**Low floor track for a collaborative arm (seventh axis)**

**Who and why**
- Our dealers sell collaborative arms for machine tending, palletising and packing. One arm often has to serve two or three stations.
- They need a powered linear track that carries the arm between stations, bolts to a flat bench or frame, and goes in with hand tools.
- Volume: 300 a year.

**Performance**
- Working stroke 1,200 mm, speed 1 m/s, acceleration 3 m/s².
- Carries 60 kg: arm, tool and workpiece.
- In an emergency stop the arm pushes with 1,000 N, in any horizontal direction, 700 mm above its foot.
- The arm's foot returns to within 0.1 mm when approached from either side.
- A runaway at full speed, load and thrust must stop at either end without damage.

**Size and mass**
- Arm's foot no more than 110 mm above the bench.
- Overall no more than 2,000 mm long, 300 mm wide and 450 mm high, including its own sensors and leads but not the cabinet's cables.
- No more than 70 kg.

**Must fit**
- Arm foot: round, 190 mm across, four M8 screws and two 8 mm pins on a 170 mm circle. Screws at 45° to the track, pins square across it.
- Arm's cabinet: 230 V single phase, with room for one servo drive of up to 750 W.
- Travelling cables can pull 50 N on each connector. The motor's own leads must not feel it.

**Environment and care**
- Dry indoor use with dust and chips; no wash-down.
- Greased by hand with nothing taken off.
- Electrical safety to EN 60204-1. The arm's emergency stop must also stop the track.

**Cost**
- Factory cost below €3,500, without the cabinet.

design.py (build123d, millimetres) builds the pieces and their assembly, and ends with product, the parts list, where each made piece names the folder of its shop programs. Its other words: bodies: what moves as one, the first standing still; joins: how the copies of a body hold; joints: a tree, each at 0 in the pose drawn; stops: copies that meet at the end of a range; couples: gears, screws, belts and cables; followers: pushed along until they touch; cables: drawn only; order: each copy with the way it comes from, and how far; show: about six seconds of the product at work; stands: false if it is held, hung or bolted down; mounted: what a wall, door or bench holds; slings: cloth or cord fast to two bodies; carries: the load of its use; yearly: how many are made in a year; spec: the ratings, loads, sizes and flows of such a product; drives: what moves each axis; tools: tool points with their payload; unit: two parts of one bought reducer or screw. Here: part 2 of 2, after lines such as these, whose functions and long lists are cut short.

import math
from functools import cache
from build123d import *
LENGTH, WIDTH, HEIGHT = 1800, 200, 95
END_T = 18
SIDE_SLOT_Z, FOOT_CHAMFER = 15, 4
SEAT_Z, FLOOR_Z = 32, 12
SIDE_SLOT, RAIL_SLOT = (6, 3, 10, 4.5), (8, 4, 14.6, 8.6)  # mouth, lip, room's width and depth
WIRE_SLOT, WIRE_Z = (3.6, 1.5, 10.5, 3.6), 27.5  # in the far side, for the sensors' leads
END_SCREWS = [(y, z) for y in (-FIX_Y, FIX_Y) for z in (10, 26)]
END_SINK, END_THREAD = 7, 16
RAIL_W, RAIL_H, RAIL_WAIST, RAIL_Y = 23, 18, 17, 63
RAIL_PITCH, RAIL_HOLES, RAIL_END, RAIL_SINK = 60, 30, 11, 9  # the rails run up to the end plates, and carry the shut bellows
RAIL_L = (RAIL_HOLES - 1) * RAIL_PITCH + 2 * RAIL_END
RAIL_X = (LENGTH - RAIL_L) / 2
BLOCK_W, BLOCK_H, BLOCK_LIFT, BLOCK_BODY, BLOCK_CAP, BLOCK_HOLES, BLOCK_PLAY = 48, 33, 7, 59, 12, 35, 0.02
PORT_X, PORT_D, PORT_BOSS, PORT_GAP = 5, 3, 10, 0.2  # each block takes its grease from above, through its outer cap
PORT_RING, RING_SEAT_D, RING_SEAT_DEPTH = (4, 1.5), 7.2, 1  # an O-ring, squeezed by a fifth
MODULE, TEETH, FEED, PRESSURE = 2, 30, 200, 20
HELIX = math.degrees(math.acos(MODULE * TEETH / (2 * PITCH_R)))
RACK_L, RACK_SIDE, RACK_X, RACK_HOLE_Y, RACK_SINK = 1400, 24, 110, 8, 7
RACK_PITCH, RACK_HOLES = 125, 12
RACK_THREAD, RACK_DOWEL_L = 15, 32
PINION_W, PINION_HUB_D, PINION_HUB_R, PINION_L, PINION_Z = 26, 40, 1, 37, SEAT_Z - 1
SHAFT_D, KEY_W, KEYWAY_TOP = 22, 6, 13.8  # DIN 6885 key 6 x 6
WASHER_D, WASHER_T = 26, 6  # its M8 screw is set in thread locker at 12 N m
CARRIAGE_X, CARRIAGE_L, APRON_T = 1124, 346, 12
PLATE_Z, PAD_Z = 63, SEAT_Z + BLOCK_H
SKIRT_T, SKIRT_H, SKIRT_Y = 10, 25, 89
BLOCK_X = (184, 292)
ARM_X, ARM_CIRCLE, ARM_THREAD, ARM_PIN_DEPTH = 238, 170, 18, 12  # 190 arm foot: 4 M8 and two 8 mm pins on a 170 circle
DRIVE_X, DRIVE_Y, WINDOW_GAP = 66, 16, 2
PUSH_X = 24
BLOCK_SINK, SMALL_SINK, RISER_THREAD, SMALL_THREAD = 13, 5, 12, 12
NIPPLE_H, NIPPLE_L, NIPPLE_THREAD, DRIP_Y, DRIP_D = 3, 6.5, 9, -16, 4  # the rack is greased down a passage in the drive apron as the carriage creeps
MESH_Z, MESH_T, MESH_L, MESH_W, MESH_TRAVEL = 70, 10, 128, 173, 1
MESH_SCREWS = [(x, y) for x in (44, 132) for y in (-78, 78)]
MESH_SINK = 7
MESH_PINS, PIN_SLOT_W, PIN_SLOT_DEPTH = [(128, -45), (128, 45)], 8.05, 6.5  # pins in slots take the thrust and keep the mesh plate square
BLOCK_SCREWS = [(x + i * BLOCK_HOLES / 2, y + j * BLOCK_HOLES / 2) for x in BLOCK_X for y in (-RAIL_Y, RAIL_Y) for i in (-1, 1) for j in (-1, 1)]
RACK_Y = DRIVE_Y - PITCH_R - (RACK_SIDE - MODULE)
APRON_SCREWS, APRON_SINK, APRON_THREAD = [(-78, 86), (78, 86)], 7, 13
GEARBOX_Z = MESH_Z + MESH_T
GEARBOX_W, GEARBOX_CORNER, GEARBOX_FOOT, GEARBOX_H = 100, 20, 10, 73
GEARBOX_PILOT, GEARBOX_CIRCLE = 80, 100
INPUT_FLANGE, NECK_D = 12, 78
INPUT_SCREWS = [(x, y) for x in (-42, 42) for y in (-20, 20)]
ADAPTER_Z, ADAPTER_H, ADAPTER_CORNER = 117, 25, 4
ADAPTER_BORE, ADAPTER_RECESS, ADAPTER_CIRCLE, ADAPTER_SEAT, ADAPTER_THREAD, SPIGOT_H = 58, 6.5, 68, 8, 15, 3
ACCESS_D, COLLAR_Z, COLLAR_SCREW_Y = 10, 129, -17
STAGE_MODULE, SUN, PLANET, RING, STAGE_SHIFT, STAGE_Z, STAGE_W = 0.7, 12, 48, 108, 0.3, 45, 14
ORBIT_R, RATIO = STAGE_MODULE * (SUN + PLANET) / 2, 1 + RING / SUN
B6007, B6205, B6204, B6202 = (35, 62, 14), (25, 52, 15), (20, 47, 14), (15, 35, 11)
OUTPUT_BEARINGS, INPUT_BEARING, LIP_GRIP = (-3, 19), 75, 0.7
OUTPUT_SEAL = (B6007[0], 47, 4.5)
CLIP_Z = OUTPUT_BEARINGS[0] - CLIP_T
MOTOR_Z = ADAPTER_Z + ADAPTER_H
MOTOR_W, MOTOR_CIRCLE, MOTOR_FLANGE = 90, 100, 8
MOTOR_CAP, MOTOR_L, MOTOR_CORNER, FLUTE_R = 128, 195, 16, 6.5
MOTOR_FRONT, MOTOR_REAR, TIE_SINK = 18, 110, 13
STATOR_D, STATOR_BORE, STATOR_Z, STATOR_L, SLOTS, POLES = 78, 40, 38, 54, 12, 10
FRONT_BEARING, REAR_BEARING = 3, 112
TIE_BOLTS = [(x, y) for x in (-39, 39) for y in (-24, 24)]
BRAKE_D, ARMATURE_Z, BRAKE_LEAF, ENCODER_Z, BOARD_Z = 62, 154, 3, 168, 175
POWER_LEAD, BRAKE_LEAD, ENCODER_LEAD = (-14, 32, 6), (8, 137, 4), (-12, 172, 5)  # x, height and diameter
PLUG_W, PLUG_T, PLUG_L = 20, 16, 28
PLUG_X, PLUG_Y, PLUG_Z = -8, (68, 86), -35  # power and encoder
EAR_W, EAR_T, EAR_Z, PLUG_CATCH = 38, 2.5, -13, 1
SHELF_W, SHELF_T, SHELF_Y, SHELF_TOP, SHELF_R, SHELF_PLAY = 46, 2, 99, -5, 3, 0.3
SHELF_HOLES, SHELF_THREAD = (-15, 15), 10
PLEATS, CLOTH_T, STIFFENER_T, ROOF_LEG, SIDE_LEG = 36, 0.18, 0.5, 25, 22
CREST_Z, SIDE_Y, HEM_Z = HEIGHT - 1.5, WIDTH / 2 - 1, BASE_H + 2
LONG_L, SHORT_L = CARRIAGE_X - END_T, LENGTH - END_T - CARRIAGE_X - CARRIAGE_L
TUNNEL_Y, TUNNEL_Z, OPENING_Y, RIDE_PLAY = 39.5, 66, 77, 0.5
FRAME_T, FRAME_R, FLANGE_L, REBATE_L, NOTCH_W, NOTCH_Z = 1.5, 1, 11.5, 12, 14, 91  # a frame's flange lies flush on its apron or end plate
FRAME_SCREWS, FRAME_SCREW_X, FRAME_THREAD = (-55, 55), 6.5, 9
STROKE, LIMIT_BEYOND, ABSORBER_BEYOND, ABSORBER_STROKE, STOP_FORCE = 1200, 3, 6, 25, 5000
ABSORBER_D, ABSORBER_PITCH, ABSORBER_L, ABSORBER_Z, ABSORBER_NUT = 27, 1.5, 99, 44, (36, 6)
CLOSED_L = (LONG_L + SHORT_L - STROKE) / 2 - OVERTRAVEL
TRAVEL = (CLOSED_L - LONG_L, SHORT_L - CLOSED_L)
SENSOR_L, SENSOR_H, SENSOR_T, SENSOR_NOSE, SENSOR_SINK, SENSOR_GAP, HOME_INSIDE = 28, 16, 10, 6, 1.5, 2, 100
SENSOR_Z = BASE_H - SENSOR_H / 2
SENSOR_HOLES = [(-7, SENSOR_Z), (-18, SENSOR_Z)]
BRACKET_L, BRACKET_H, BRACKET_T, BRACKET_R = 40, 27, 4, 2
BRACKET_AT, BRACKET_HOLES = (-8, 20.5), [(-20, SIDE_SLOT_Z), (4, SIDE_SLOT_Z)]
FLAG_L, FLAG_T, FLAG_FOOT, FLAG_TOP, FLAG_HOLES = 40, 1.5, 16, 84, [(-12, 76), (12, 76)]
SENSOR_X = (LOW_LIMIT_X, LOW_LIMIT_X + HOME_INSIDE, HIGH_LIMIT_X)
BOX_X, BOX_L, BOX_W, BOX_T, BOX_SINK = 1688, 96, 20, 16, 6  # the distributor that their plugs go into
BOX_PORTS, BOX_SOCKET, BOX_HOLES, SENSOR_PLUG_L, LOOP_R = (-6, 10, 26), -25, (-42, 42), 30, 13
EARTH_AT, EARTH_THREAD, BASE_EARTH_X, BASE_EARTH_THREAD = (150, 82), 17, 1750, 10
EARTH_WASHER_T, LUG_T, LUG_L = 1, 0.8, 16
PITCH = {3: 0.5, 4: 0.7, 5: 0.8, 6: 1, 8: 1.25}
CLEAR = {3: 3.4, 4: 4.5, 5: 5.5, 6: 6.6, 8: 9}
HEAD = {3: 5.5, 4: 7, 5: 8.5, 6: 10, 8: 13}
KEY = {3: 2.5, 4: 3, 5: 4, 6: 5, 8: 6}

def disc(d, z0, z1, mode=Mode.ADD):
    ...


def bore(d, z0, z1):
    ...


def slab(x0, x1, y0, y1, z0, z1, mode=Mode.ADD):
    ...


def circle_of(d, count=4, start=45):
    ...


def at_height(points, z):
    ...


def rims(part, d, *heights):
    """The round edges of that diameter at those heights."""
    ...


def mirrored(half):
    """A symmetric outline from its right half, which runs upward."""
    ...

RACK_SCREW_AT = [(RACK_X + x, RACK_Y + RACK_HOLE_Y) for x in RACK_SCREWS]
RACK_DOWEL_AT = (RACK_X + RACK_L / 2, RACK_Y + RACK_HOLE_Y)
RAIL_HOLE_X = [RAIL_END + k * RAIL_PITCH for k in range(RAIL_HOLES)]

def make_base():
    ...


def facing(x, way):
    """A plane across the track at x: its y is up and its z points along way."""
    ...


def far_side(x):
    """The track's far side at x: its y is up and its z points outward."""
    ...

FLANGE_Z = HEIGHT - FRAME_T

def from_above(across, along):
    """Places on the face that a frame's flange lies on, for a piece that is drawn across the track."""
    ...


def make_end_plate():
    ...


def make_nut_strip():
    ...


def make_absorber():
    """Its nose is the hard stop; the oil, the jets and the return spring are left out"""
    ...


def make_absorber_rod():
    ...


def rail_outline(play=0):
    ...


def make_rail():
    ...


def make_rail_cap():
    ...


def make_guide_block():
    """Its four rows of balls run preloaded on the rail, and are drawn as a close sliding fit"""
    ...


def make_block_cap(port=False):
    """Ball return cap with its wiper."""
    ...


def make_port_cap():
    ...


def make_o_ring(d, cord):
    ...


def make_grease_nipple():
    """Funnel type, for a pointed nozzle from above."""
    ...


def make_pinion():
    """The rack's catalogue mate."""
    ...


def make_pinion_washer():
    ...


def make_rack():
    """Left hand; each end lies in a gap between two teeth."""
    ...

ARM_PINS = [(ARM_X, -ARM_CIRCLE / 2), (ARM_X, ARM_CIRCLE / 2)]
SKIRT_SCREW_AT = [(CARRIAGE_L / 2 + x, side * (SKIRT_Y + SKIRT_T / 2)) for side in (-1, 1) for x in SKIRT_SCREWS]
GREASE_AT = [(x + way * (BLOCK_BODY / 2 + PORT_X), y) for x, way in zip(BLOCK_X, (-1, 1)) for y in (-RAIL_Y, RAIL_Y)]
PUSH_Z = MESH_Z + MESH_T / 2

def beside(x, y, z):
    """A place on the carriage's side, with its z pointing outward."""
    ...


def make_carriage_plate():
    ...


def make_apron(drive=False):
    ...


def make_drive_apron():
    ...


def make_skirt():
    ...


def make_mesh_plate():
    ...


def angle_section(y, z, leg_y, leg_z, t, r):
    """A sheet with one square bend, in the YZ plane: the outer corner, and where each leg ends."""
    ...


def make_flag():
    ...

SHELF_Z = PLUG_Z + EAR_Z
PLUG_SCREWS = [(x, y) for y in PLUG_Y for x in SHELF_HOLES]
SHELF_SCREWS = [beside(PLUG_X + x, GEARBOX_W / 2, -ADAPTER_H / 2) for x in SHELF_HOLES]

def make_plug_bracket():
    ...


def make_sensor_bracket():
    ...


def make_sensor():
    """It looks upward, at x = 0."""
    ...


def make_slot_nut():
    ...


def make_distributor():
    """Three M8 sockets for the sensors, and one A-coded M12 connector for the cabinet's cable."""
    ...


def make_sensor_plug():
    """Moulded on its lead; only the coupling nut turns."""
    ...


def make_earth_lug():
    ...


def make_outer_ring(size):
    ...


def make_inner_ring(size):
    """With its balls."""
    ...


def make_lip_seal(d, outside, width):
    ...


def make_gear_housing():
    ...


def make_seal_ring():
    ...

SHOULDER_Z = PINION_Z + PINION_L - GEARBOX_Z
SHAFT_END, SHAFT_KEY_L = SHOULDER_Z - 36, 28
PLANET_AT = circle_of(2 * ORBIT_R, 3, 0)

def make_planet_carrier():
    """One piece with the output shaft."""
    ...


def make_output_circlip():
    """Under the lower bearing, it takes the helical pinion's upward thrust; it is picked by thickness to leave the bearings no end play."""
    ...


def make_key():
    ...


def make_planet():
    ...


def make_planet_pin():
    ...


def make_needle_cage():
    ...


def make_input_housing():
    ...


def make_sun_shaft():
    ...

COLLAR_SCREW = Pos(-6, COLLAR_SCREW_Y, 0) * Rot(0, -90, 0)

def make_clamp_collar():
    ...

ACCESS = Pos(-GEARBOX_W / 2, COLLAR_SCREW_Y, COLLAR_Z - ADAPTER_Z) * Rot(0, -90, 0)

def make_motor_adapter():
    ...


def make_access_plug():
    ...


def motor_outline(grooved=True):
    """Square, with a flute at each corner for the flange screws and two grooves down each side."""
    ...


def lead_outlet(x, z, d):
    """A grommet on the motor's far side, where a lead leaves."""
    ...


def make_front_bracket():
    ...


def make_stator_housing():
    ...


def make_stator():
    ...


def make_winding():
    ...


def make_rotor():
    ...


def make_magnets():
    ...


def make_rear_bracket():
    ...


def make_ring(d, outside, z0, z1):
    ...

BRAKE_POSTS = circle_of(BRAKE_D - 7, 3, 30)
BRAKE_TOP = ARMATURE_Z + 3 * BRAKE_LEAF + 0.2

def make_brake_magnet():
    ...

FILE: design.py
def make_brake_armature():
    """Drawn pulled in: the brake is off."""
    with BuildPart() as armature:
        disc(BRAKE_D, ARMATURE_Z, ARMATURE_Z + BRAKE_LEAF)
        bore(20, ARMATURE_Z, ARMATURE_Z + BRAKE_LEAF)
        with Locations(*BRAKE_POSTS):
            bore(4.1, ARMATURE_Z, ARMATURE_Z + BRAKE_LEAF)
    return armature.part


def make_brake_plate():
    """With the posts that carry the encoder's board."""
    with BuildPart() as plate:
        disc(BRAKE_D, BRAKE_TOP - BRAKE_LEAF, BRAKE_TOP)
        bore(20, BRAKE_TOP - BRAKE_LEAF, BRAKE_TOP)
        with Locations(*circle_of(42, 3, 30)):
            disc(4, BRAKE_TOP, BOARD_Z)
    return plate.part


def make_encoder_disc():
    with BuildPart() as code:
        disc(14, ENCODER_Z - 2, ENCODER_Z + 3)
        disc(32, ENCODER_Z + 3, ENCODER_Z + 4)
        bore(9, ENCODER_Z - 2, ENCODER_Z + 4)
    return code.part


def make_encoder_board():
    with BuildPart() as board:
        disc(50, BOARD_Z, BOARD_Z + 1.6)
        slab(9, 16, -4, 4, BOARD_Z - 2, BOARD_Z)  # read head
        slab(-5, 5, -5, 5, BOARD_Z + 1.6, BOARD_Z + 3)  # position counter
        slab(8, 13, -14, -8, BOARD_Z + 1.6, BOARD_Z + 3.2)  # line driver
        slab(ENCODER_LEAD[0] - 4, ENCODER_LEAD[0] + 4, 11, 17, BOARD_Z - 5, BOARD_Z)  # lead's header
    return board.part


def make_motor_cap():
    outline = motor_outline(False)
    with BuildPart() as cap:
        extrude(Pos(0, 0, MOTOR_CAP) * outline, MOTOR_L - MOTOR_CAP)
        chamfer(cap.faces().sort_by(Axis.Z)[0].edges(), 0.8)
        chamfer(cap.faces().sort_by(Axis.Z)[-1].edges(), 1)
        lead_outlet(*BRAKE_LEAD)
        lead_outlet(*ENCODER_LEAD)
        bore(STATOR_D, MOTOR_CAP, MOTOR_L - 3)
        bore(44, MOTOR_L - 0.6, MOTOR_L)
        with at_height(TIE_BOLTS, MOTOR_L):
            CounterBoreHole(CLEAR[3] / 2, 2.9, TIE_SINK, MOTOR_L - MOTOR_CAP)
    return cap.part


def make_plug(columns):
    """A keyed, latching plug with a flange; the lead enters at the origin."""
    with BuildPart() as plug:
        slab(-PLUG_W / 2, PLUG_W / 2, -PLUG_T / 2, PLUG_T / 2, -PLUG_L, 0)
        fillet(plug.edges().filter_by(Axis.Z), 2)
        chamfer(plug.faces().sort_by(Axis.Z)[-1].edges(), 1.5)
        slab(-PLUG_W / 2 - PLUG_CATCH, -PLUG_W / 2, -3, 3, -PLUG_L + 4, -PLUG_L + 7)
        with BuildSketch(Plane.XY.offset(EAR_Z)):
            RectangleRounded(EAR_W, PLUG_T, 4)
            with Locations(*[(x, 0) for x in SHELF_HOLES]):
                Circle(CLEAR[3] / 2, mode=Mode.SUBTRACT)
        extrude(amount=EAR_T)
        with Locations((0, 0, -PLUG_L)), GridLocations(5, 4.5, 3, columns):
            Box(3.6, 3.4, 20, mode=Mode.SUBTRACT)
    return plug.part


# ---------------------------------------------------------------- bellows

def pleated(length, crest, leg):
    """The outer and the inner face of a cloth that is pleated over the stiffeners, as points (x, level)."""
    pitch = (length - STIFFENER_T) / PLEATS
    run = (pitch - STIFFENER_T) / 2
    valley = crest - math.sqrt(leg**2 - run**2)
    lap = CLOTH_T * math.tan(math.atan2(crest - valley, run) / 2)
    outer, inner = [(0, crest)], [(0, crest - CLOTH_T)]
    for k in range(PLEATS):
        x = STIFFENER_T + k * pitch + run
        outer += [(x - run + lap, crest), (x, valley), (x + run - lap, crest)]
        inner += [(x - run, crest - CLOTH_T), (x - lap, valley - CLOTH_T), (x + lap, valley - CLOTH_T), (x + run, crest - CLOTH_T)]
    return [*outer, (length, crest)], [*inner, (length, crest - CLOTH_T)]


@cache
def stiffener_outline():
    """Upright at every length: it fills the whole fold, rides on the rails, hooks under their heads, and bridges rack and absorbers"""
    with BuildSketch() as outline:
        Polygon(*mirrored([(TUNNEL_Y, TUNNEL_Z), (TUNNEL_Y, HEM_Z), (SIDE_Y - CLOTH_T, HEM_Z), (SIDE_Y - CLOTH_T, CREST_Z - CLOTH_T)]), align=None)
        with Locations((-RAIL_Y, SEAT_Z), (RAIL_Y, SEAT_Z)):
            Polygon(*rail_outline(RIDE_PLAY), align=None, mode=Mode.SUBTRACT)
    return outline.sketch


def make_bellows(span):
    """One closed skin, tucked where roof and sides meet, so that each pleat folds without stretching. The tucks are left out: the roof is drawn straight out over the sides"""
    length, stiffener = span - 2 * FRAME_T, stiffener_outline()
    (roof, ceiling), (side, lining) = pleated(length, CREST_Z, ROOF_LEG), pleated(length, SIDE_Y, SIDE_LEG)
    with BuildPart() as bellows:
        with BuildSketch(Plane.XY.offset(HEM_Z)):
            Polygon(*lining, *reversed(side), align=None)
            mirror(about=Plane.XZ)
        extrude(amount=CREST_Z - HEM_Z, dir=(0, 0, 1))
        with BuildSketch(Plane.XZ):
            Polygon(*ceiling, (length, HEIGHT), (0, HEIGHT), align=None)
        extrude(amount=WIDTH / 2, both=True, mode=Mode.SUBTRACT)
        with BuildSketch(Plane.XZ):
            Polygon(*ceiling, *reversed(roof), align=None)
        extrude(amount=SIDE_Y, both=True)
        with BuildSketch(*[Plane.YZ.offset(k * (length - STIFFENER_T) / PLEATS) for k in range(PLEATS + 1)]):
            add(stiffener)
        extrude(amount=STIFFENER_T, dir=(1, 0, 0))
    return bellows.part


def make_long_bellows():
    return make_bellows(LONG_L)


def make_short_bellows():
    return make_bellows(SHORT_L)


def make_bellows_frame():
    """The bellows' end is bonded to its web; the notch clears the rack's grease nipple."""
    section = angle_section(HEIGHT, -FRAME_T, HEM_Z, FLANGE_L, FRAME_T, FRAME_R)
    with BuildPart() as frame:
        extrude(section, SIDE_Y, both=True)
        slab(-OPENING_Y, OPENING_Y, 0, TUNNEL_Z, -FRAME_T, 0, Mode.SUBTRACT)
        slab(DRIP_Y - NOTCH_W / 2, DRIP_Y + NOTCH_W / 2, NOTCH_Z, HEIGHT, -FRAME_T, FLANGE_L, Mode.SUBTRACT)
        with from_above(FRAME_SCREWS, FRAME_SCREW_X):
            Hole(CLEAR[4] / 2, FRAME_T)
    return frame.part


# ---------------------------------------------------------------- fasteners

def hex_socket(across, top, depth):
    add(Pos(0, 0, top - depth) * Solid.extrude(Face(Wire.make_polygon(circle_of(across / math.cos(math.pi / 6), 6, 0))), (0, 0, depth)), mode=Mode.SUBTRACT)


@cache
def make_cap_screw(size, length):
    with BuildPart() as screw:
        disc(HEAD[size], 0, size)
        disc(size, -length, 0)
        chamfer(rims(screw, HEAD[size], size) + rims(screw, size, -length), size / 10)
        hex_socket(KEY[size], size, 0.55 * size)
    return screw.part


def make_button_screw(size, length):
    """ISO 7380"""
    r, h = 0.95 * size, 0.55 * size
    with BuildPart() as screw:
        with BuildSketch(Plane.XZ):
            Polygon((0, -length), (0.4 * size, -length), (size / 2, size / 8 - length), (size / 2, 0), (r, 0), (r, 0.15 * h), (0.9 * r, 0.4 * h), (0.4 * r, h), (0, h), align=None)
        revolve()
        hex_socket(KEY[size - 1], h, 0.6 * h)
    return screw.part


def make_push_screw():
    with BuildPart() as screw:
        disc(6, -20, 0)
        chamfer(rims(screw, 6, -20), 0.6)
        hex_socket(3, 0, 4)
    return screw.part


def make_thin_nut(d, across, height):
    with BuildPart() as nut:
        with BuildSketch():
            RegularPolygon(across / 2, 6, major_radius=False)
        extrude(amount=height)
        bore(d, 0, height)
    return nut.part


def make_dowel(d, length):
    with BuildPart() as pin:
        disc(d, 0, length)
        chamfer(rims(pin, d, 0, length), 0.6)
    return pin.part


# ---------------------------------------------------------------- places

CARRIAGE = Pos(CARRIAGE_X, 0, 0)
GEARBOX = CARRIAGE * Pos(DRIVE_X, DRIVE_Y, GEARBOX_Z)
OUTPUT = GEARBOX * Rot(0, 0, -90)
ADAPTER, MOTOR = GEARBOX * Pos(0, 0, ADAPTER_Z), GEARBOX * Pos(0, 0, MOTOR_Z)
PLANETS = [OUTPUT * Pos(x, y, STAGE_Z) for x, y in PLANET_AT]
TURNED, DOWN = Rot(0, 0, 180), Rot(180, 0, 0)
ENDS = [facing(END_T, -1), facing(LENGTH - END_T, 1)]
APRONS = [facing(CARRIAGE_X, 1), facing(CARRIAGE_X + CARRIAGE_L, -1)]
RAILS = [Pos(RAIL_X, y, SEAT_Z) for y in (-RAIL_Y, RAIL_Y)]
BLOCKS = [CARRIAGE * Pos(x, y, SEAT_Z) * Rot(0, 0, turn) for x, turn in zip(BLOCK_X, (180, 0)) for y in (-RAIL_Y, RAIL_Y)]
SKIRTS = [CARRIAGE * Pos(CARRIAGE_L / 2, 0, 0) * Rot(0, 0, turn) * Pos(0, SKIRT_Y, 0) for turn in (180, 0)]
ABSORBERS = [end * Pos(0, ABSORBER_Z, -CLOSED_L) * DOWN for end in ENDS]
SENSORS, BOX = [far_side(x) for x in SENSOR_X], far_side(BOX_X) * Pos(0, SIDE_SLOT_Z)
SIDE_SCREWS = [*[place * Pos(*at) for place in SENSORS for at in BRACKET_HOLES], *[BOX * Pos(x, 0) for x in BOX_HOLES]]
FLAG = CARRIAGE * far_side(ARM_X)
NIPPLES = [*[CARRIAGE * Pos(x, y, HEIGHT - NIPPLE_H) for x, y in GREASE_AT], CARRIAGE * Pos(APRON_T / 2, DRIP_Y, FLANGE_Z)]
LONG, SHORT = Pos(END_T + FRAME_T, 0, 0), Pos(CARRIAGE_X + CARRIAGE_L + FRAME_T, 0, 0)
EARTHS = [CARRIAGE * far_side(EARTH_AT[0]) * Pos(0, EARTH_AT[1]), far_side(BASE_EARTH_X) * Pos(0, SIDE_SLOT_Z)]

if __name__ == "__main__":
    rail, rail_cap, nut_strip = make_rail(), make_rail_cap(), make_nut_strip()
    block, block_cap, port_cap, port_ring, nipple = make_guide_block(), make_block_cap(), make_port_cap(), make_o_ring(*PORT_RING), make_grease_nipple()
    end_plate, absorber, absorber_rod, absorber_nut = make_end_plate(), make_absorber(), make_absorber_rod(), make_thin_nut(ABSORBER_D, *ABSORBER_NUT)
    bracket, sensor, sensor_plug, slot_nut = make_sensor_bracket(), make_sensor(), make_sensor_plug(), make_slot_nut()
    skirt, frame, frame_screw = make_skirt(), make_bellows_frame(), make_button_screw(4, 8)
    planet, planet_pin, needle_cage = make_planet(), make_planet_pin(), make_needle_cage()
    output_outer, output_inner = make_outer_ring(B6007), make_inner_ring(B6007)
    pin, push_screw, lock_nut = make_dowel(8, 16), make_push_screw(), make_thin_nut(6, 10, 3)
    earth_screw, earth_washer = make_button_screw(5, 16), make_ring(5.3, 10, 0, EARTH_WASHER_T)
    assembly = Compound(children=[
        make_base(),  # Base-1
        *[end * end_plate for end in ENDS],  # End plate
        *[end * Pos(x, y, END_T - END_SINK) * make_cap_screw(6, 25) for end in ENDS for x, y in END_SCREWS],  # End screw
        *[place * Pos(0, 0, -RAIL_SLOT[1]) * nut_strip for place in RAILS],  # Nut strip
        *[place * rail for place in RAILS],  # Rail
        *[place * Pos(x, 0, RAIL_H - RAIL_SINK) * make_cap_screw(6, 20) for place in RAILS for x in RAIL_HOLE_X],  # Rail screw
        *[place * Pos(x, 0, RAIL_H) * rail_cap for place in RAILS for x in RAIL_HOLE_X],  # Rail cap
        Pos(RACK_X, RACK_Y, SEAT_Z) * make_rack(),  # Rack-1
        *[Pos(x, y, SEAT_Z + RACK_SIDE - RACK_SINK) * make_cap_screw(6, 30) for x, y in RACK_SCREW_AT],  # Rack screw
        Pos(*RACK_DOWEL_AT, SEAT_Z + RACK_SIDE - RACK_DOWEL_L) * make_dowel(6, RACK_DOWEL_L),  # Rack dowel-1
        *[place * absorber for place in ABSORBERS],  # Absorber
        *[place * absorber_rod for place in ABSORBERS],  # Absorber rod
        *[end * Pos(0, ABSORBER_Z) * DOWN * absorber_nut for end in ENDS],  # Absorber nut
        *[place * bracket for place in SENSORS],  # Sensor bracket
        *[place * Pos(0, 0, -SIDE_SLOT[1]) * slot_nut for place in SIDE_SCREWS],  # Slot nut
        *[place * Pos(0, 0, BRACKET_T) * make_cap_screw(5, 10) for place in SIDE_SCREWS[:6]],  # Bracket screw
        *[place * Pos(0, 0, BRACKET_T) * sensor for place in SENSORS],  # Sensor
        *[place * Pos(x, y, BRACKET_T + SENSOR_T - SENSOR_SINK) * make_cap_screw(3, 12) for place in SENSORS for x, y in SENSOR_HOLES],  # Sensor screw
        BOX * make_distributor(),  # Distributor-1
        *[place * Pos(0, 0, BOX_T - BOX_SINK) * make_cap_screw(5, 16) for place in SIDE_SCREWS[6:]],  # Distributor screw
        *[BOX * Pos(x, 0, BOX_T) * sensor_plug for x in BOX_PORTS],  # Sensor plug
        *[place * earth_washer for place in EARTHS],  # Earth washer
        EARTHS[0] * Pos(0, 0, EARTH_WASHER_T) * make_earth_lug(),  # Earth lug-1
        *[place * Pos(0, 0, EARTH_WASHER_T + lug) * earth_screw for place, lug in zip(EARTHS, (LUG_T, 0))],  # Earth screw
        *[place * block for place in BLOCKS],  # Guide block
        *[place * TURNED * Pos(BLOCK_BODY / 2, 0, 0) * block_cap for place in BLOCKS],  # Block cap
        *[place * Pos(BLOCK_BODY / 2, 0, 0) * port_cap for place in BLOCKS],  # Port cap
        *[CARRIAGE * Pos(x, y, PAD_Z - (PORT_GAP + RING_SEAT_DEPTH) / 2) * port_ring for x, y in GREASE_AT],  # Port ring
        *[place * nipple for place in NIPPLES],  # Grease nipple
        CARRIAGE * make_carriage_plate(),  # Carriage plate-1
        *[CARRIAGE * Pos(x, y, HEIGHT - BLOCK_SINK) * make_cap_screw(6, 25) for x, y in BLOCK_SCREWS],  # Block screw
        *[CARRIAGE * Pos(x, y, HEIGHT - ARM_PIN_DEPTH) * pin for x, y in ARM_PINS],  # Arm pin
        *[place * skirt for place in SKIRTS],  # Skirt
        *[CARRIAGE * Pos(x, y, PLATE_Z - SKIRT_H + SMALL_SINK) * DOWN * make_cap_screw(4, 30) for x, y in SKIRT_SCREW_AT],  # Skirt screw
        APRONS[0] * make_drive_apron(),  # Drive apron-1
        APRONS[1] * make_apron(),  # Apron-1
        *[place * Pos(x, y, APRON_SINK) * DOWN * make_cap_screw(6, 16) for place in APRONS for x, y in APRON_SCREWS],  # Apron screw
        FLAG * make_flag(),  # Flag-1
        *[FLAG * Pos(x, y, FLAG_T) * make_cap_screw(4, 10) for x, y in FLAG_HOLES],  # Flag screw
        CARRIAGE * Pos(0, 0, MESH_Z) * make_mesh_plate(),  # Mesh plate-1
        *[CARRIAGE * Pos(x, y, MESH_Z) * pin for x, y in MESH_PINS],  # Mesh pin
        *[CARRIAGE * Pos(x, y, HEIGHT - MESH_SINK) * make_cap_screw(6, 16) for x, y in MESH_SCREWS],  # Mesh screw
        *[CARRIAGE * beside(PUSH_X, side * (MESH_W / 2 + 20), PUSH_Z) * push_screw for side in (-1, 1)],  # Push screw
        *[CARRIAGE * beside(PUSH_X, side * WIDTH / 2, PUSH_Z) * lock_nut for side in (-1, 1)],  # Lock nut
        GEARBOX * make_gear_housing(),  # Gear housing-1
        GEARBOX * make_seal_ring(),  # Seal ring-1
        GEARBOX * Pos(0, 0, -MESH_T) * make_lip_seal(*OUTPUT_SEAL),  # Output seal-1
        *[GEARBOX * Pos(0, 0, z) * output_outer for z in OUTPUT_BEARINGS],  # Output bearing outer ring
        *[GEARBOX * Pos(0, 0, z) * output_inner for z in OUTPUT_BEARINGS],  # Output bearing inner ring
        OUTPUT * make_planet_carrier(),  # Planet carrier-1
        OUTPUT * Pos(0, 0, CLIP_Z) * make_output_circlip(),  # Output circlip-1
        *[place * planet_pin for place in PLANETS],  # Planet pin
        *[place * needle_cage for place in PLANETS],  # Needle cage
        *[place * planet for place in PLANETS],  # Planet
        GEARBOX * make_sun_shaft(),  # Sun shaft-1
        GEARBOX * make_input_housing(),  # Input housing-1
        *[GEARBOX * Pos(x, y, GEARBOX_H + INPUT_FLANGE) * make_cap_screw(5, 20) for x, y in INPUT_SCREWS],  # Housing screw
        GEARBOX * Pos(0, 0, INPUT_BEARING) * make_outer_ring(B6205),  # Input bearing outer ring-1
        GEARBOX * Pos(0, 0, INPUT_BEARING) * make_inner_ring(B6205),  # Input bearing inner ring-1
        GEARBOX * Pos(0, 0, INPUT_BEARING + B6205[2] + 9) * DOWN * make_lip_seal(*B6205[:2], 7),  # Input seal-1
        GEARBOX * Pos(0, 0, COLLAR_Z) * make_clamp_collar(),  # Clamp collar-1
        GEARBOX * Pos(0, 0, COLLAR_Z) * COLLAR_SCREW * make_cap_screw(5, 16),  # Collar screw-1
        *[GEARBOX * Pos(x, y, GEARBOX_FOOT) * make_cap_screw(6, 20) for x, y in circle_of(GEARBOX_CIRCLE)],  # Gearbox screw
        OUTPUT * Pos(SHAFT_D / 2 - 3.5, 0, (SHAFT_END + SHOULDER_Z) / 2) * make_key(),  # Key-1
        OUTPUT * Pos(0, 0, PINION_Z - GEARBOX_Z) * make_pinion(),  # Pinion-1
        OUTPUT * Pos(0, 0, PINION_Z - GEARBOX_Z - WASHER_T) * make_pinion_washer(),  # Pinion washer-1
        OUTPUT * Pos(0, 0, PINION_Z - GEARBOX_Z - WASHER_T) * DOWN * make_cap_screw(8, 20),  # Pinion screw-1
        ADAPTER * make_motor_adapter(),  # Motor adapter-1
        *[ADAPTER * Pos(x, y, ADAPTER_SEAT) * make_cap_screw(4, 16) for x, y in circle_of(ADAPTER_CIRCLE, start=0)],  # Adapter screw
        ADAPTER * ACCESS * make_access_plug(),  # Access plug-1
        MOTOR * make_front_bracket(),  # Front bracket-1
        MOTOR * Pos(0, 0, -3) * make_lip_seal(B6204[0], 32, 5),  # Motor seal-1
        MOTOR * Pos(0, 0, FRONT_BEARING) * make_outer_ring(B6204),  # Front bearing outer ring-1
        MOTOR * Pos(0, 0, FRONT_BEARING) * make_inner_ring(B6204),  # Front bearing inner ring-1
        MOTOR * make_stator_housing(),  # Stator housing-1
        MOTOR * make_stator(),  # Stator-1
        MOTOR * make_winding(),  # Winding-1
        MOTOR * make_rotor(),  # Rotor-1
        MOTOR * make_magnets(),  # Rotor magnets-1
        MOTOR * make_rear_bracket(),  # Rear bracket-1
        MOTOR * Pos(0, 0, REAR_BEARING) * make_outer_ring(B6202),  # Rear bearing outer ring-1
        MOTOR * Pos(0, 0, REAR_BEARING) * make_inner_ring(B6202),  # Rear bearing inner ring-1
        MOTOR * Pos(0, 0, REAR_BEARING + B6202[2]) * make_ring(29, B6202[1] - 0.5, 0, 1),  # Preload washer-1
        MOTOR * make_brake_magnet(),  # Brake magnet-1
        MOTOR * make_ring(30, 48, MOTOR_CAP + 4, ARMATURE_Z - 1),  # Brake coil-1
        MOTOR * make_brake_armature(),  # Brake armature-1
        MOTOR * Pos(0, 0, ARMATURE_Z + BRAKE_LEAF + 0.1) * make_ring(B6202[0], 48, 0, BRAKE_LEAF),  # Brake disc-1
        MOTOR * make_brake_plate(),  # Brake plate-1
        MOTOR * make_encoder_disc(),  # Encoder disc-1
        MOTOR * make_encoder_board(),  # Encoder board-1
        MOTOR * make_motor_cap(),  # Motor cap-1
        *[MOTOR * Pos(x, y, MOTOR_L - TIE_SINK) * make_cap_screw(3, 180) for x, y in TIE_BOLTS],  # Tie bolt
        MOTOR * Pos(PLUG_X, 0, 0) * make_plug_bracket(),  # Plug bracket-1
        *[MOTOR * place * Pos(0, 0, SHELF_T) * make_cap_screw(4, 10) for place in SHELF_SCREWS],  # Plug bracket screw
        MOTOR * Pos(PLUG_X, PLUG_Y[0], PLUG_Z) * make_plug(2),  # Power plug-1
        MOTOR * Pos(PLUG_X, PLUG_Y[1], PLUG_Z) * make_plug(3),  # Encoder plug-1
        *[MOTOR * Pos(PLUG_X + x, y, SHELF_Z + EAR_T) * make_cap_screw(3, 6) for x, y in PLUG_SCREWS],  # Plug screw
        *[MOTOR * Pos(x, y, MOTOR_FLANGE) * make_cap_screw(6, 20) for x, y in circle_of(MOTOR_CIRCLE)],  # Motor screw
        LONG * make_long_bellows(),  # Long bellows-1
        SHORT * make_short_bellows(),  # Short bellows-1
        *[place * frame for place in ENDS + APRONS],  # Bellows frame
        *[place * Pos(x, HEIGHT, FRAME_SCREW_X) * Rot(-90, 0, 0) * frame_screw for place in ENDS + APRONS for x in FRAME_SCREWS],  # Frame screw
    ])


def copies(name, first, last=None):
    """Name-1 to Name-first, or Name-first to Name-last."""
    return [f"{name}-{k}" for k in (range(first, last + 1) if last else range(1, first + 1))]


def one(*names):
    return [f"{name}-1" for name in names]


def made(name, material, finish):
    return {name: {"folder": name.lower().replace(" ", "_"), "material": material, "finish": finish}}


def thread(d, start, end, male=False, pitch=None):
    return {"male": male, "d": d, "pitch": pitch or PITCH[d], "from": list(start), "to": list(end)}


def part_of(unit, material, finish, *names, **more):
    return {name: {"bought": unit, "material": material, "finish": finish, **more} for name in names}


def spot(place, x=0, y=0, z=0):
    return list((place * Pos(x, y, z)).position)


def put(names, way, travel):
    return {"put": names, "from": list(way), "travel": travel}


AL, STEEL, BEARING = "aluminium 6061-T6", "mild steel S235", "bearing steel 100Cr6"
SILVER, BLACK, CLOTH = "aluminium", "#2b2e31 paint", "#232528 plastic"
GUIDE = "linear guide block size 25, low, 35 x 35 M6, 20 kN static, light preload"
GEAR_UNIT = "planetary gearbox 10:1, 80 N m, 100 N m in an emergency stop, 3 arcmin, shaft 22, pilot 80"
MOTOR_UNIT = "AC servo motor 230 V 750 W 3000 rpm, 90 frame, with 4.5 N m 24 V brake and 17 bit absolute encoder"
ABSORBER = f"self-compensating hydraulic shock absorber M{ABSORBER_D} x {ABSORBER_PITCH}, {ABSORBER_STROKE} stroke, 147 J, spring return, with stop nose"
COVER = f"way cover made to measure, {PLEATS} pleats, PU-coated polyester with welded seams and PVC stiffeners"
# The screws that ride on the carriage are set in thread locker, but for the earth screw, the frame screws and the two push screws with their nuts.
SCREWS = {"End screw": "M6x25", "Rail screw": "M6x20", "Rack screw": "M6x30", "Bracket screw": "M5x10", "Sensor screw": "M3x12", "Distributor screw": "M5x16",
          "Block screw": "M6x25", "Skirt screw": "M4x30", "Apron screw": "M6x16", "Flag screw": "M4x10", "Mesh screw": "M6x16", "Gearbox screw": "M6x20",
          "Pinion screw": "M8x20", "Collar screw": "M5x16", "Adapter screw": "M4x16", "Motor screw": "M6x20", "Plug bracket screw": "M4x10", "Plug screw": "M3x6"}

GEARBOX_FIXED = [*one("Gear housing", "Seal ring", "Output seal", "Input housing", "Input bearing outer ring", "Input seal"), *copies("Output bearing outer ring", 2), *copies("Housing screw", 4)]
GEARBOX_OUT = [*one("Planet carrier", "Output circlip"), *copies("Output bearing inner ring", 2), *copies("Planet pin", 3), *copies("Needle cage", 3)]
GEARBOX_IN = one("Sun shaft", "Input bearing inner ring", "Clamp collar")
MOTOR_FIXED = [*one("Front bracket", "Motor seal", "Front bearing outer ring", "Stator housing", "Stator", "Winding", "Rear bracket", "Rear bearing outer ring", "Preload washer",
                    "Brake magnet", "Brake coil", "Brake armature", "Brake plate", "Encoder board", "Motor cap"), *copies("Tie bolt", 4)]
MOTOR_TURNING = one("Rotor", "Rotor magnets", "Front bearing inner ring", "Rear bearing inner ring", "Brake disc", "Encoder disc")
GUIDES = [[f"Guide block-{k}", f"Block cap-{k}", f"Port cap-{k}"] for k in range(1, 5)]
COVERS = {"Long bellows-1": ("Bellows frame-1", "Bellows frame-3"), "Short bellows-1": ("Bellows frame-4", "Bellows frame-2")}  # with their front and rear frames
STRIKERS = one("Drive apron", "Apron")
UP, BELOW, NEAR, FAR, FRONT, BACK = (0, 0, 1), (0, 0, -1), (0, -1, 0), (0, 1, 0), (-1, 0, 0), (1, 0, 0)


def motor_lead(outlet, inside, *points):
    """From its terminal inside the motor, out through its grommet and down to its plug."""
    x, z, d = outlet
    points = [((x, inside, z), FAR), ((x, MOTOR_W / 2 + 5, z), FAR), *points]
    return {"d": d, "finish": "black rubber", "through": [["carriage", spot(MOTOR, *at), list(way)] for at, way in points]}


def earth_lead():
    """From the carriage's earth screw, up behind the gearbox, to the power plug's earth pole."""
    points = [(spot(EARTHS[0], 0, LUG_L, EARTH_WASHER_T + 2), UP), (spot(MOTOR, 60, 72, -60), (-0.5, -0.1, 1)),
              (spot(MOTOR, 14, PLUG_Y[0], PLUG_Z + 17), FRONT), (spot(MOTOR, PLUG_X + 6, PLUG_Y[0], PLUG_Z), BELOW)]
    return {"d": 2.5, "finish": "#7d8a2a plastic", "through": [["carriage", at, list(way)] for at, way in points]}


def sensor_lead(x, port, lane):
    """Along its lane of the wire slot, if it has one, and round a loop of slack into its plug."""
    y, z, to, plug = WIDTH / 2 - WIRE_SLOT[1] - WIRE_SLOT[3] / 2, WIRE_Z + 3.4 * lane, BOX_X - port, WIDTH / 2 + BOX_T + SENSOR_PLUG_L
    points = [((x + SENSOR_L - SENSOR_NOSE, WIDTH / 2 + BRACKET_T + SENSOR_T / 2, SENSOR_Z), BACK)]
    if lane:
        points += [((x + 46, WIDTH / 2 + 3, WIRE_Z), (1, -0.4, 0)), ((x + 68, y, WIRE_Z), BACK), ((x + 88, y, z), BACK),
                   ((to - 54, y, z), BACK), ((to - 34, y, WIRE_Z), BACK), ((to - 14, WIDTH / 2 + 4, WIRE_Z), (1, 0.8, 0))]
    points += [((to, plug, SIDE_SLOT_Z + 2 * LOOP_R), FAR), ((to, plug + LOOP_R, SIDE_SLOT_Z + LOOP_R), BELOW), ((to, plug, SIDE_SLOT_Z), NEAR)]
    return {"d": 3, "finish": "black rubber", "through": [["frame", list(at), list(way)] for at, way in points]}


def rail_steps(k):
    """Rail k with its screws and caps, and its two blocks."""
    first, last = (k - 1) * RAIL_HOLES + 1, k * RAIL_HOLES
    return [put([f"Rail-{k}"], UP, 30), put(copies("Rail screw", first, last), UP, 40), put(copies("Rail cap", first, last), UP, 10),
            put(GUIDES[k - 1], BACK, 550), put(GUIDES[k + 1], BACK, 550)]


def sensor_steps(k):
    """Sensor k goes on its bracket on the bench."""
    return [{"group": f"sensor {k}", "steps": [{"put": [f"Sensor bracket-{k}"]}, put([f"Sensor-{k}"], FAR, 20), put(copies("Sensor screw", 2 * k - 1, 2 * k), FAR, 20)]},
            put([f"@sensor {k}"], FAR, 20), put(copies("Bracket screw", 2 * k - 1, 2 * k), FAR, 25)]


def cover_steps(cover, way, travel):
    """A bellows gets its frames on the bench, and slides on over the rails' ends."""
    front, rear = COVERS[cover]
    return [{"group": cover[:-2].lower(), "steps": [{"put": [cover]}, put([front], FRONT, 20), put([rear], BACK, 20)]}, put([f"@{cover[:-2].lower()}"], way, travel)]


def end_steps(k, inward, outward):
    """An end plate gets its absorber on the bench, set to length and locked."""
    return [{"group": f"end {k}", "steps": [{"put": [f"End plate-{k}"]}, put([f"Absorber-{k}", f"Absorber rod-{k}"], inward, 30), put([f"Absorber nut-{k}"], inward, 110)]},
            put([f"@end {k}"], outward, 120), put(copies("End screw", 4 * k - 3, 4 * k), outward, 40)]


product = {
    "name": "Rack-driven floor track for a collaborative arm",
    "yearly": 300,
    "pieces": {
        **made("Base", "aluminium 6063-T6", SILVER), **made("End plate", AL, SILVER), **made("Nut strip", "steel C45", "steel"), **made("Sensor bracket", STEEL, "zinc steel"),
        **made("Carriage plate", AL, SILVER), **made("Drive apron", AL, SILVER), **made("Apron", AL, SILVER), **made("Skirt", AL, "#5c5e59 anodised aluminium"),
        **made("Mesh plate", STEEL, "blackened steel"), **made("Motor adapter", AL, "#2b2e31 anodised aluminium"), **made("Pinion washer", STEEL, "blackened steel"),
        **made("Flag", "steel DC01", "zinc steel"), **made("Plug bracket", "steel DC01", "blackened steel"), **made("Bellows frame", "steel DC01", "zinc steel"),
        **part_of(f"{COVER}, drive end", "fabric", CLOTH, "Long bellows", grams=320), **part_of(f"{COVER}, free end", "fabric", CLOTH, "Short bellows", grams=320),
        **{name: {"bought": f"ISO4762 {size}", "finish": "zinc steel"} for name, size in SCREWS.items()},
        **{name: {"bought": size, "finish": "zinc steel"}
           for name, size in {"Earth screw": "ISO7380 M5x16", "Frame screw": "ISO7380 M4x8", "Push screw": "ISO4026 M6x20", "Lock nut": "ISO4035 M6"}.items()},
        "Rack dowel": {"bought": f"ISO2338 6x{RACK_DOWEL_L}"}, "Arm pin": {"bought": "ISO2338 8x16"}, "Mesh pin": {"bought": "ISO2338 8x16"}, "Port ring": {"bought": "ORING 4x1.5"},
        **part_of("DIN 6798 A serrated lock washer M5", "spring steel", "zinc steel", "Earth washer"),
        **part_of("ring terminal M5 for 1.5 mm2, crimped on the earth lead", "copper", "zinc steel", "Earth lug"),
        **part_of("DIN 6885 A parallel key 6 x 6 x 28", "steel C45", "steel", "Key"),

        **part_of("DIN 562 square nut M5", STEEL, "zinc steel", "Slot nut", threads=[thread(5, (0, 0, 0), (0, 0, -2.7))]),
        **part_of(f"profile rail size 25, 23 x 18 x {RAIL_L}, hardened and ground", BEARING, "steel", "Rail"),
        **part_of("rail hole cap C6", "PA6", "green plastic", "Rail cap"),
        **part_of(f"helical rack module 2, 24 x 24 x {RACK_L}, quality 6, hardened and ground, with one reamed pin hole", "steel C45", "steel", "Rack"),
        **part_of(f"helical pinion module 2, {TEETH} teeth, bore {SHAFT_D} with keyway, quality 6, case hardened and ground", "case-hardening steel 16MnCr5", "steel", "Pinion"),
        **part_of(GUIDE, BEARING, "steel", "Guide block", threads=[thread(6, (x, y, BLOCK_H), (x, y, BLOCK_H - 10)) for x, y in circle_of(BLOCK_HOLES * math.sqrt(2))]),
        **part_of(GUIDE, "acetal (POM)", "green plastic", "Block cap", "Port cap"),
        **part_of("DIN 3405 A funnel grease nipple M6", STEEL, "zinc steel", "Grease nipple", threads=[thread(6, (0, 0, 0), (0, 0, -NIPPLE_L), True)]),
        **part_of(ABSORBER, "steel C45", "blackened steel", "Absorber", threads=[thread(ABSORBER_D, (0, 0, 0), (0, 0, -ABSORBER_L), True, ABSORBER_PITCH)]),
        **part_of(ABSORBER, "steel C45", "chrome", "Absorber rod"),
        **part_of(f"thin nut M{ABSORBER_D} x {ABSORBER_PITCH}", STEEL, "zinc steel", "Absorber nut", threads=[thread(ABSORBER_D, (0, 0, 0), (0, 0, ABSORBER_NUT[1]), pitch=ABSORBER_PITCH)]),
        **part_of("inductive proximity switch 28 x 16 x 10, 4 mm range, 24 V 15 mA, PNP, IP67, with lead", "PBT-GF30", "black plastic", "Sensor"),
        **part_of("M8 plug, 3 poles, moulded on the sensor's lead", "PBT-GF30", "black plastic", "Sensor plug", threads=[thread(8, (0, 0, 0), (0, 0, -6), True, 1)]),
        **part_of("sensor distributor, three M8 sockets to one M12 connector of 5 poles, 30 V 2 A, IP67", "PBT-GF30", "black plastic", "Distributor",
                  threads=[thread(8, (x, 0, BOX_T), (x, 0, BOX_T - 8), pitch=1) for x in BOX_PORTS]),
        **part_of("rubber blanking plug for a 10 mm hole", "rubber NBR", "black rubber", "Access plug"),
        **part_of(GEAR_UNIT, "alloy steel 42CrMo4", "#cfc8b8 paint", "Gear housing"),
        **part_of(GEAR_UNIT, AL, BLACK, "Input housing", threads=[thread(4, (x, y, ADAPTER_Z), (x, y, ADAPTER_Z - 11)) for x, y in circle_of(ADAPTER_CIRCLE, start=0)]),
        **part_of(GEAR_UNIT, "alloy steel 42CrMo4", "steel", "Planet carrier", threads=[thread(8, (0, 0, SHAFT_END), (0, 0, SHAFT_END + 19))]),
        **part_of(GEAR_UNIT, "case-hardening steel 16MnCr5", "steel", "Sun shaft", "Planet"),
        **part_of(GEAR_UNIT, BEARING, "steel", "Planet pin", "Needle cage", *[f"{where} bearing {ring} ring" for where in ("Output", "Input") for ring in ("outer", "inner")]),
        **part_of(GEAR_UNIT, "steel C45", "blackened steel", "Seal ring", "Housing screw"),
        **part_of(GEAR_UNIT, "steel C45", "blackened steel", "Clamp collar", threads=[thread(5, (1, COLLAR_SCREW_Y, 0), (13, COLLAR_SCREW_Y, 0))]),
        **part_of(GEAR_UNIT, "spring steel", "blackened steel", "Output circlip"),
        **part_of(GEAR_UNIT, "rubber NBR", "black rubber", "Output seal", "Input seal"),
        **part_of(MOTOR_UNIT, "aluminium A380", BLACK, "Front bracket", "Stator housing", "Rear bracket", "Motor cap"),
        **part_of(MOTOR_UNIT, "electrical steel M270-35A", "steel", "Stator"),
        **part_of(MOTOR_UNIT, "copper", "copper", "Winding", "Brake coil"),
        **part_of(MOTOR_UNIT, "steel C45", "steel", "Rotor", "Rotor magnets", "Preload washer", "Brake magnet", "Brake armature", "Brake plate"),
        **part_of(MOTOR_UNIT, "steel C45", "blackened steel", "Tie bolt"),
        **part_of(MOTOR_UNIT, BEARING, "steel", *[f"{where} bearing {ring} ring" for where in ("Front", "Rear") for ring in ("outer", "inner")]),
        **part_of(MOTOR_UNIT, "rubber NBR", "black rubber", "Motor seal"), **part_of(MOTOR_UNIT, "bakelite", "brown plastic", "Brake disc"),
        **part_of(MOTOR_UNIT, "stainless steel 304", "chrome", "Encoder disc"), **part_of(MOTOR_UNIT, "FR4", "green plastic", "Encoder board"),
        **part_of("keyed supply plug with flange, 6 poles, 300 V 16 A", "PA6-GF30 V0", "black plastic", "Power plug"),
        **part_of("keyed signal plug with flange, 9 poles, 30 V 2 A", "PA6-GF30 V0", "black plastic", "Encoder plug"),
    },
    "bodies": {
        "frame": ["Base-1", *COVERS],
        "carriage": [*one("Carriage plate", "Flag", "Mesh plate", "Motor adapter", "Access plug", "Earth washer", "Earth lug", "Earth screw", "Plug bracket", "Power plug", "Encoder plug"),
                     *sum(GUIDES, []), *copies("Port ring", 4), *copies("Grease nipple", 5), *STRIKERS, *copies("Apron screw", 4),
                     *copies("Block screw", 16), *copies("Arm pin", 2), *copies("Skirt", 2), *copies("Skirt screw", 6),
                     *copies("Flag screw", 2), *copies("Mesh pin", 2), *copies("Mesh screw", 4), *copies("Push screw", 2), *copies("Lock nut", 2), *copies("Gearbox screw", 4),
                     *copies("Adapter screw", 4), *copies("Motor screw", 4), *copies("Plug bracket screw", 2), *copies("Plug screw", 4), *GEARBOX_FIXED, *MOTOR_FIXED,
                     *copies("Bellows frame", 3, 4), *copies("Frame screw", 5, 8)],
        "output": [*GEARBOX_OUT, *one("Key", "Pinion", "Pinion washer", "Pinion screw")],
        "rotor": [*GEARBOX_IN, "Collar screw-1", *MOTOR_TURNING],
        **{f"planet {k}": [f"Planet-{k}"] for k in (1, 2, 3)},
        **{f"absorber rod {k}": [f"Absorber rod-{k}"] for k in (1, 2)},
    },
    "joins": [
        *[[cap, f"Rail-{1 + k // RAIL_HOLES}", "press"] for k, cap in enumerate(copies("Rail cap", 2 * RAIL_HOLES))],
        ["Rack dowel-1", "Rack-1", "press"],
        *[[pin, "Carriage plate-1", "press"] for pin in copies("Arm pin", 2)],
        *[[pin, "Mesh plate-1", "press"] for pin in copies("Mesh pin", 2)],
        *[[cap, body, "press"] for body, *caps in GUIDES for cap in caps],
        ["Access plug-1", "Motor adapter-1", "press"],
        ["Clamp collar-1", "Sun shaft-1", "clamp"], ["Sun shaft-1", "Rotor-1", "clamp"],
        *[[cover, frame, "glue"] for cover, frames in COVERS.items() for frame in frames],
    ],
    "joints": [
        {"name": "travel", "type": "slide", "on": "frame", "moves": "carriage", "at": spot(CARRIAGE, ARM_X, 0, SEAT_Z + RAIL_H), "axis": [1, 0, 0], "range": list(TRAVEL)},
        {"name": "pinion", "type": "hinge", "on": "carriage", "moves": "output", "at": spot(GEARBOX), "axis": [0, 0, 1]},
        {"name": "motor", "type": "hinge", "on": "carriage", "moves": "rotor", "at": spot(MOTOR), "axis": [0, 0, 1]},
        *[{"name": f"planet {k}", "type": "hinge", "on": "output", "moves": f"planet {k}", "at": spot(place, 0, 0, STAGE_W / 2), "axis": [0, 0, 1]} for k, place in enumerate(PLANETS, 1)],
        *[{"name": f"absorber {k}", "type": "slide", "on": "frame", "moves": f"absorber rod {k}", "at": spot(place), "axis": list(way), "range": [-ABSORBER_STROKE, 0]}
          for k, place, way in zip((1, 2), ABSORBERS, (BACK, FRONT))],
    ],
    "stops": [*[{"joint": "travel", "at": end, "between": [apron, f"Absorber-{k}"]} for k, end, apron in zip((1, 2), TRAVEL, STRIKERS)],
              *[{"joint": f"absorber {k}", "at": end, "between": [f"Absorber rod-{k}", f"Absorber-{k}"]} for k in (1, 2) for end in (-ABSORBER_STROKE, 0)]],
    "followers": [{"joint": f"absorber {k}", "between": [f"Absorber rod-{k}", apron], "toward": 1} for k, apron in enumerate(STRIKERS, 1)],
    "couples": [
        {"follows": "pinion", "drive": "travel", "ratio": -360 / FEED, "between": ["Pinion-1", "Rack-1"]},
        {"follows": "motor", "drive": "pinion", "ratio": RATIO, "between": ["Sun shaft-1", "Planet carrier-1"], "unit": True},
        *[{"follows": f"planet {k}", "drive": "pinion", "ratio": -RING / PLANET, "between": [f"Planet-{k}", "Planet carrier-1"], "unit": True} for k in (1, 2, 3)],
    ],
    # 2.39 N m rated and 7.16 peak, through 10:1 at 95%, on a pitch radius of 31.8
    "drives": [{"joint": "travel", "by": ["Stator-1", "Rotor-1"], "rated": 710, "peak": 2130, "speed": 1000, "brake": True}],
    "tools": [{"on": "Carriage plate-1", "at": spot(CARRIAGE, ARM_X, 0, HEIGHT), "payload_kg": 60}],
    "slings": [[cover, "frame", "carriage"] for cover in COVERS],
    # Supply: 10 A breaker, drive, 24 V unit and safety relay stand in the arm's cabinet, on 230 V single phase. The drive's current limit guards the motor.
    #   Motor: servo drive, 230 V, 4.8 A rated and 14.4 A peak; 4 x 1 mm2 with earth, to the power plug (16 A contacts).
    #   Brake: the drive's brake output, 24 V 0.5 A; 2 x 0.5 mm2, to the power plug.
    #   Encoder: the drive's encoder port, 5 V 0.1 A; three shielded pairs, to the encoder plug.
    #   Low limit and high limit (normally closed) and home: drive inputs, 24 V 15 mA each; three cores each, plugged into the distributor.
    #   Earth: the motor through the power plug, the carriage by a 1.5 mm2 lead to the same pole, the base by its own screw.
    #   Stop button: the arm's, on two channels; the safety relay takes away the drive's torque and the brake's 24 V.
    # The cabinet's cables latch into the plugs on the bracket, and travel with the arm's own cable, in the installer's festoon or the optional chain.
    "cables": [
        motor_lead(POWER_LEAD, 29.5, ((POWER_LEAD[0], 72, 10), BELOW), ((PLUG_X - 5, PLUG_Y[0], PLUG_Z), BELOW)),
        motor_lead(BRAKE_LEAD, 30, ((8, 64, 122), BELOW), ((8, 64, 40), BELOW), ((PLUG_X + 1.5, PLUG_Y[0], PLUG_Z), BELOW)),
        motor_lead(ENCODER_LEAD, 17, ((-12, 72, 152), (0, 0.3, -1)), ((-12, 92, 45), BELOW), ((PLUG_X, PLUG_Y[1], PLUG_Z), BELOW)),
        earth_lead(),
        *[sensor_lead(x, port, lane) for x, port, lane in zip(SENSOR_X, BOX_PORTS, (-1, 1, 0))],
    ],
    "order": [
        {"put": ["Base-1"]},
        put(copies("Nut strip", 2), BACK, LENGTH), put(copies("Slot nut", 8), BACK, LENGTH),
        *rail_steps(1),  # the master rail is clamped to its shoulder at each screw as that is tightened
        *rail_steps(2),  # a dial gauge on the master rail's blocks sets it parallel within 0.02, screw by screw, before it is capped
        put(["Rack-1"], UP, 30), put(["Rack dowel-1"], UP, 45), put(copies("Rack screw", RACK_HOLES), UP, 45), put(copies("Port ring", 4), UP, 10),
        {"group": "carriage", "steps": [
            {"put": ["Carriage plate-1"]}, put(copies("Arm pin", 2), UP, 20), put(["Mesh plate-1"], BELOW, 30), put(copies("Mesh pin", 2), BELOW, 20), put(copies("Mesh screw", 4), UP, 25),
            put(["Push screw-1"], NEAR, 20), put(["Push screw-2"], FAR, 20), put(["Lock nut-1"], NEAR, 15), put(["Lock nut-2"], FAR, 15),
            put(["Drive apron-1"], FRONT, 30), put(copies("Apron screw", 2), FRONT, 25), put(["Apron-1"], BACK, 20), put(copies("Apron screw", 3, 4), BACK, 25),
            put(copies("Grease nipple", 5), UP, 15), put(copies("Skirt", 2), BELOW, 40), put(copies("Skirt screw", 6), BELOW, 40), put(["Flag-1"], FAR, 20), put(copies("Flag screw", 2), FAR, 20),
            put([*GEARBOX_FIXED, *GEARBOX_OUT, *GEARBOX_IN, *copies("Planet", 3)], UP, 80), put(copies("Gearbox screw", 4), UP, 140),
            put(["Key-1"], NEAR, 10), put(["Pinion-1"], BELOW, 50), put(["Pinion washer-1"], BELOW, 20), put(["Pinion screw-1"], BELOW, 30)]},
        put(["@carriage"], (math.sin(math.radians(HELIX)), 0, math.cos(math.radians(HELIX))), 80),  # down along the rack's teeth
        put(copies("Block screw", 16), UP, 40),  # master side first; the carriage is then pushed through its stroke, and the mesh is set
        put(["Motor adapter-1"], UP, 40), put(copies("Adapter screw", 4), UP, 40), put(["Plug bracket-1"], FAR, 20), put(copies("Plug bracket screw", 2), FAR, 20),
        put([*MOTOR_FIXED, *MOTOR_TURNING], UP, 80), put(copies("Motor screw", 4), UP, 200),
        put(one("Power plug", "Encoder plug"), UP, 30), put(copies("Plug screw", 4), UP, 20),  # the plugs come crimped on the motor's leads
        put(["Collar screw-1"], FRONT, 65), put(["Access plug-1"], FRONT, 15),  # the screw comes in the gearbox's collar and is only tightened here
        *cover_steps("Long bellows-1", FRONT, LONG_L + 30), *cover_steps("Short bellows-1", BACK, SHORT_L + 30),
        *end_steps(1, BACK, FRONT), *end_steps(2, FRONT, BACK), put(copies("Frame screw", 8), UP, 15),
        *sensor_steps(1), *sensor_steps(2), *sensor_steps(3),
        put(["Distributor-1"], FAR, 20), put(copies("Distributor screw", 2), FAR, 25), put(copies("Sensor plug", 3), FAR, 15),
        put(copies("Earth washer", 2), FAR, 10), put(["Earth lug-1"], FAR, 10), put(copies("Earth screw", 2), FAR, 20),
    ],
    "show": [{"move": {"travel": -800}, "seconds": 2}, {"move": {"travel": -400}, "seconds": 1.3}, {"move": {"travel": 160}, "seconds": 1.7}, {"move": {"travel": 0}, "seconds": 1}],
    "carries": [{"on": ["Carriage plate-1"], "newtons": 600}],
    "stands": False,
    "mounted": ["Base-1"],
    "spec": {
        "size": [LENGTH + 2 * (ABSORBER_L - CLOSED_L - END_T), None, GEARBOX_Z + MOTOR_Z + MOTOR_L],  # plugs and sensors stand beyond the width
        "grams": 55000,
        "volts": 230, "watts": 750,
        # The drive's peak thrust, the arm's overturning moment of 700 N m in an emergency stop, and a runaway into each absorber
        "loads": [{"joint": "travel", "newtons": 2130}, {"on": "Carriage plate-1", "newtons": 1000, "way": list(NEAR), "at": spot(CARRIAGE, ARM_X, 0, HEIGHT + 700)},
                  *[{"on": f"Absorber-{k}", "newtons": STOP_FORCE, "way": list(way), "at": spot(place)} for k, place, way in zip((1, 2), ABSORBERS, (FRONT, BACK))],
                  *[{"on": apron, "newtons": STOP_FORCE, "way": list(way), "at": spot(place, 0, ABSORBER_Z)} for apron, place, way in zip(STRIKERS, APRONS, (BACK, FRONT))]],
        "mates": [["Carriage plate-1", f"PCD {ARM_CIRCLE}"], ["Motor adapter-1", f"PCD {MOTOR_CIRCLE}"]],
    },
}
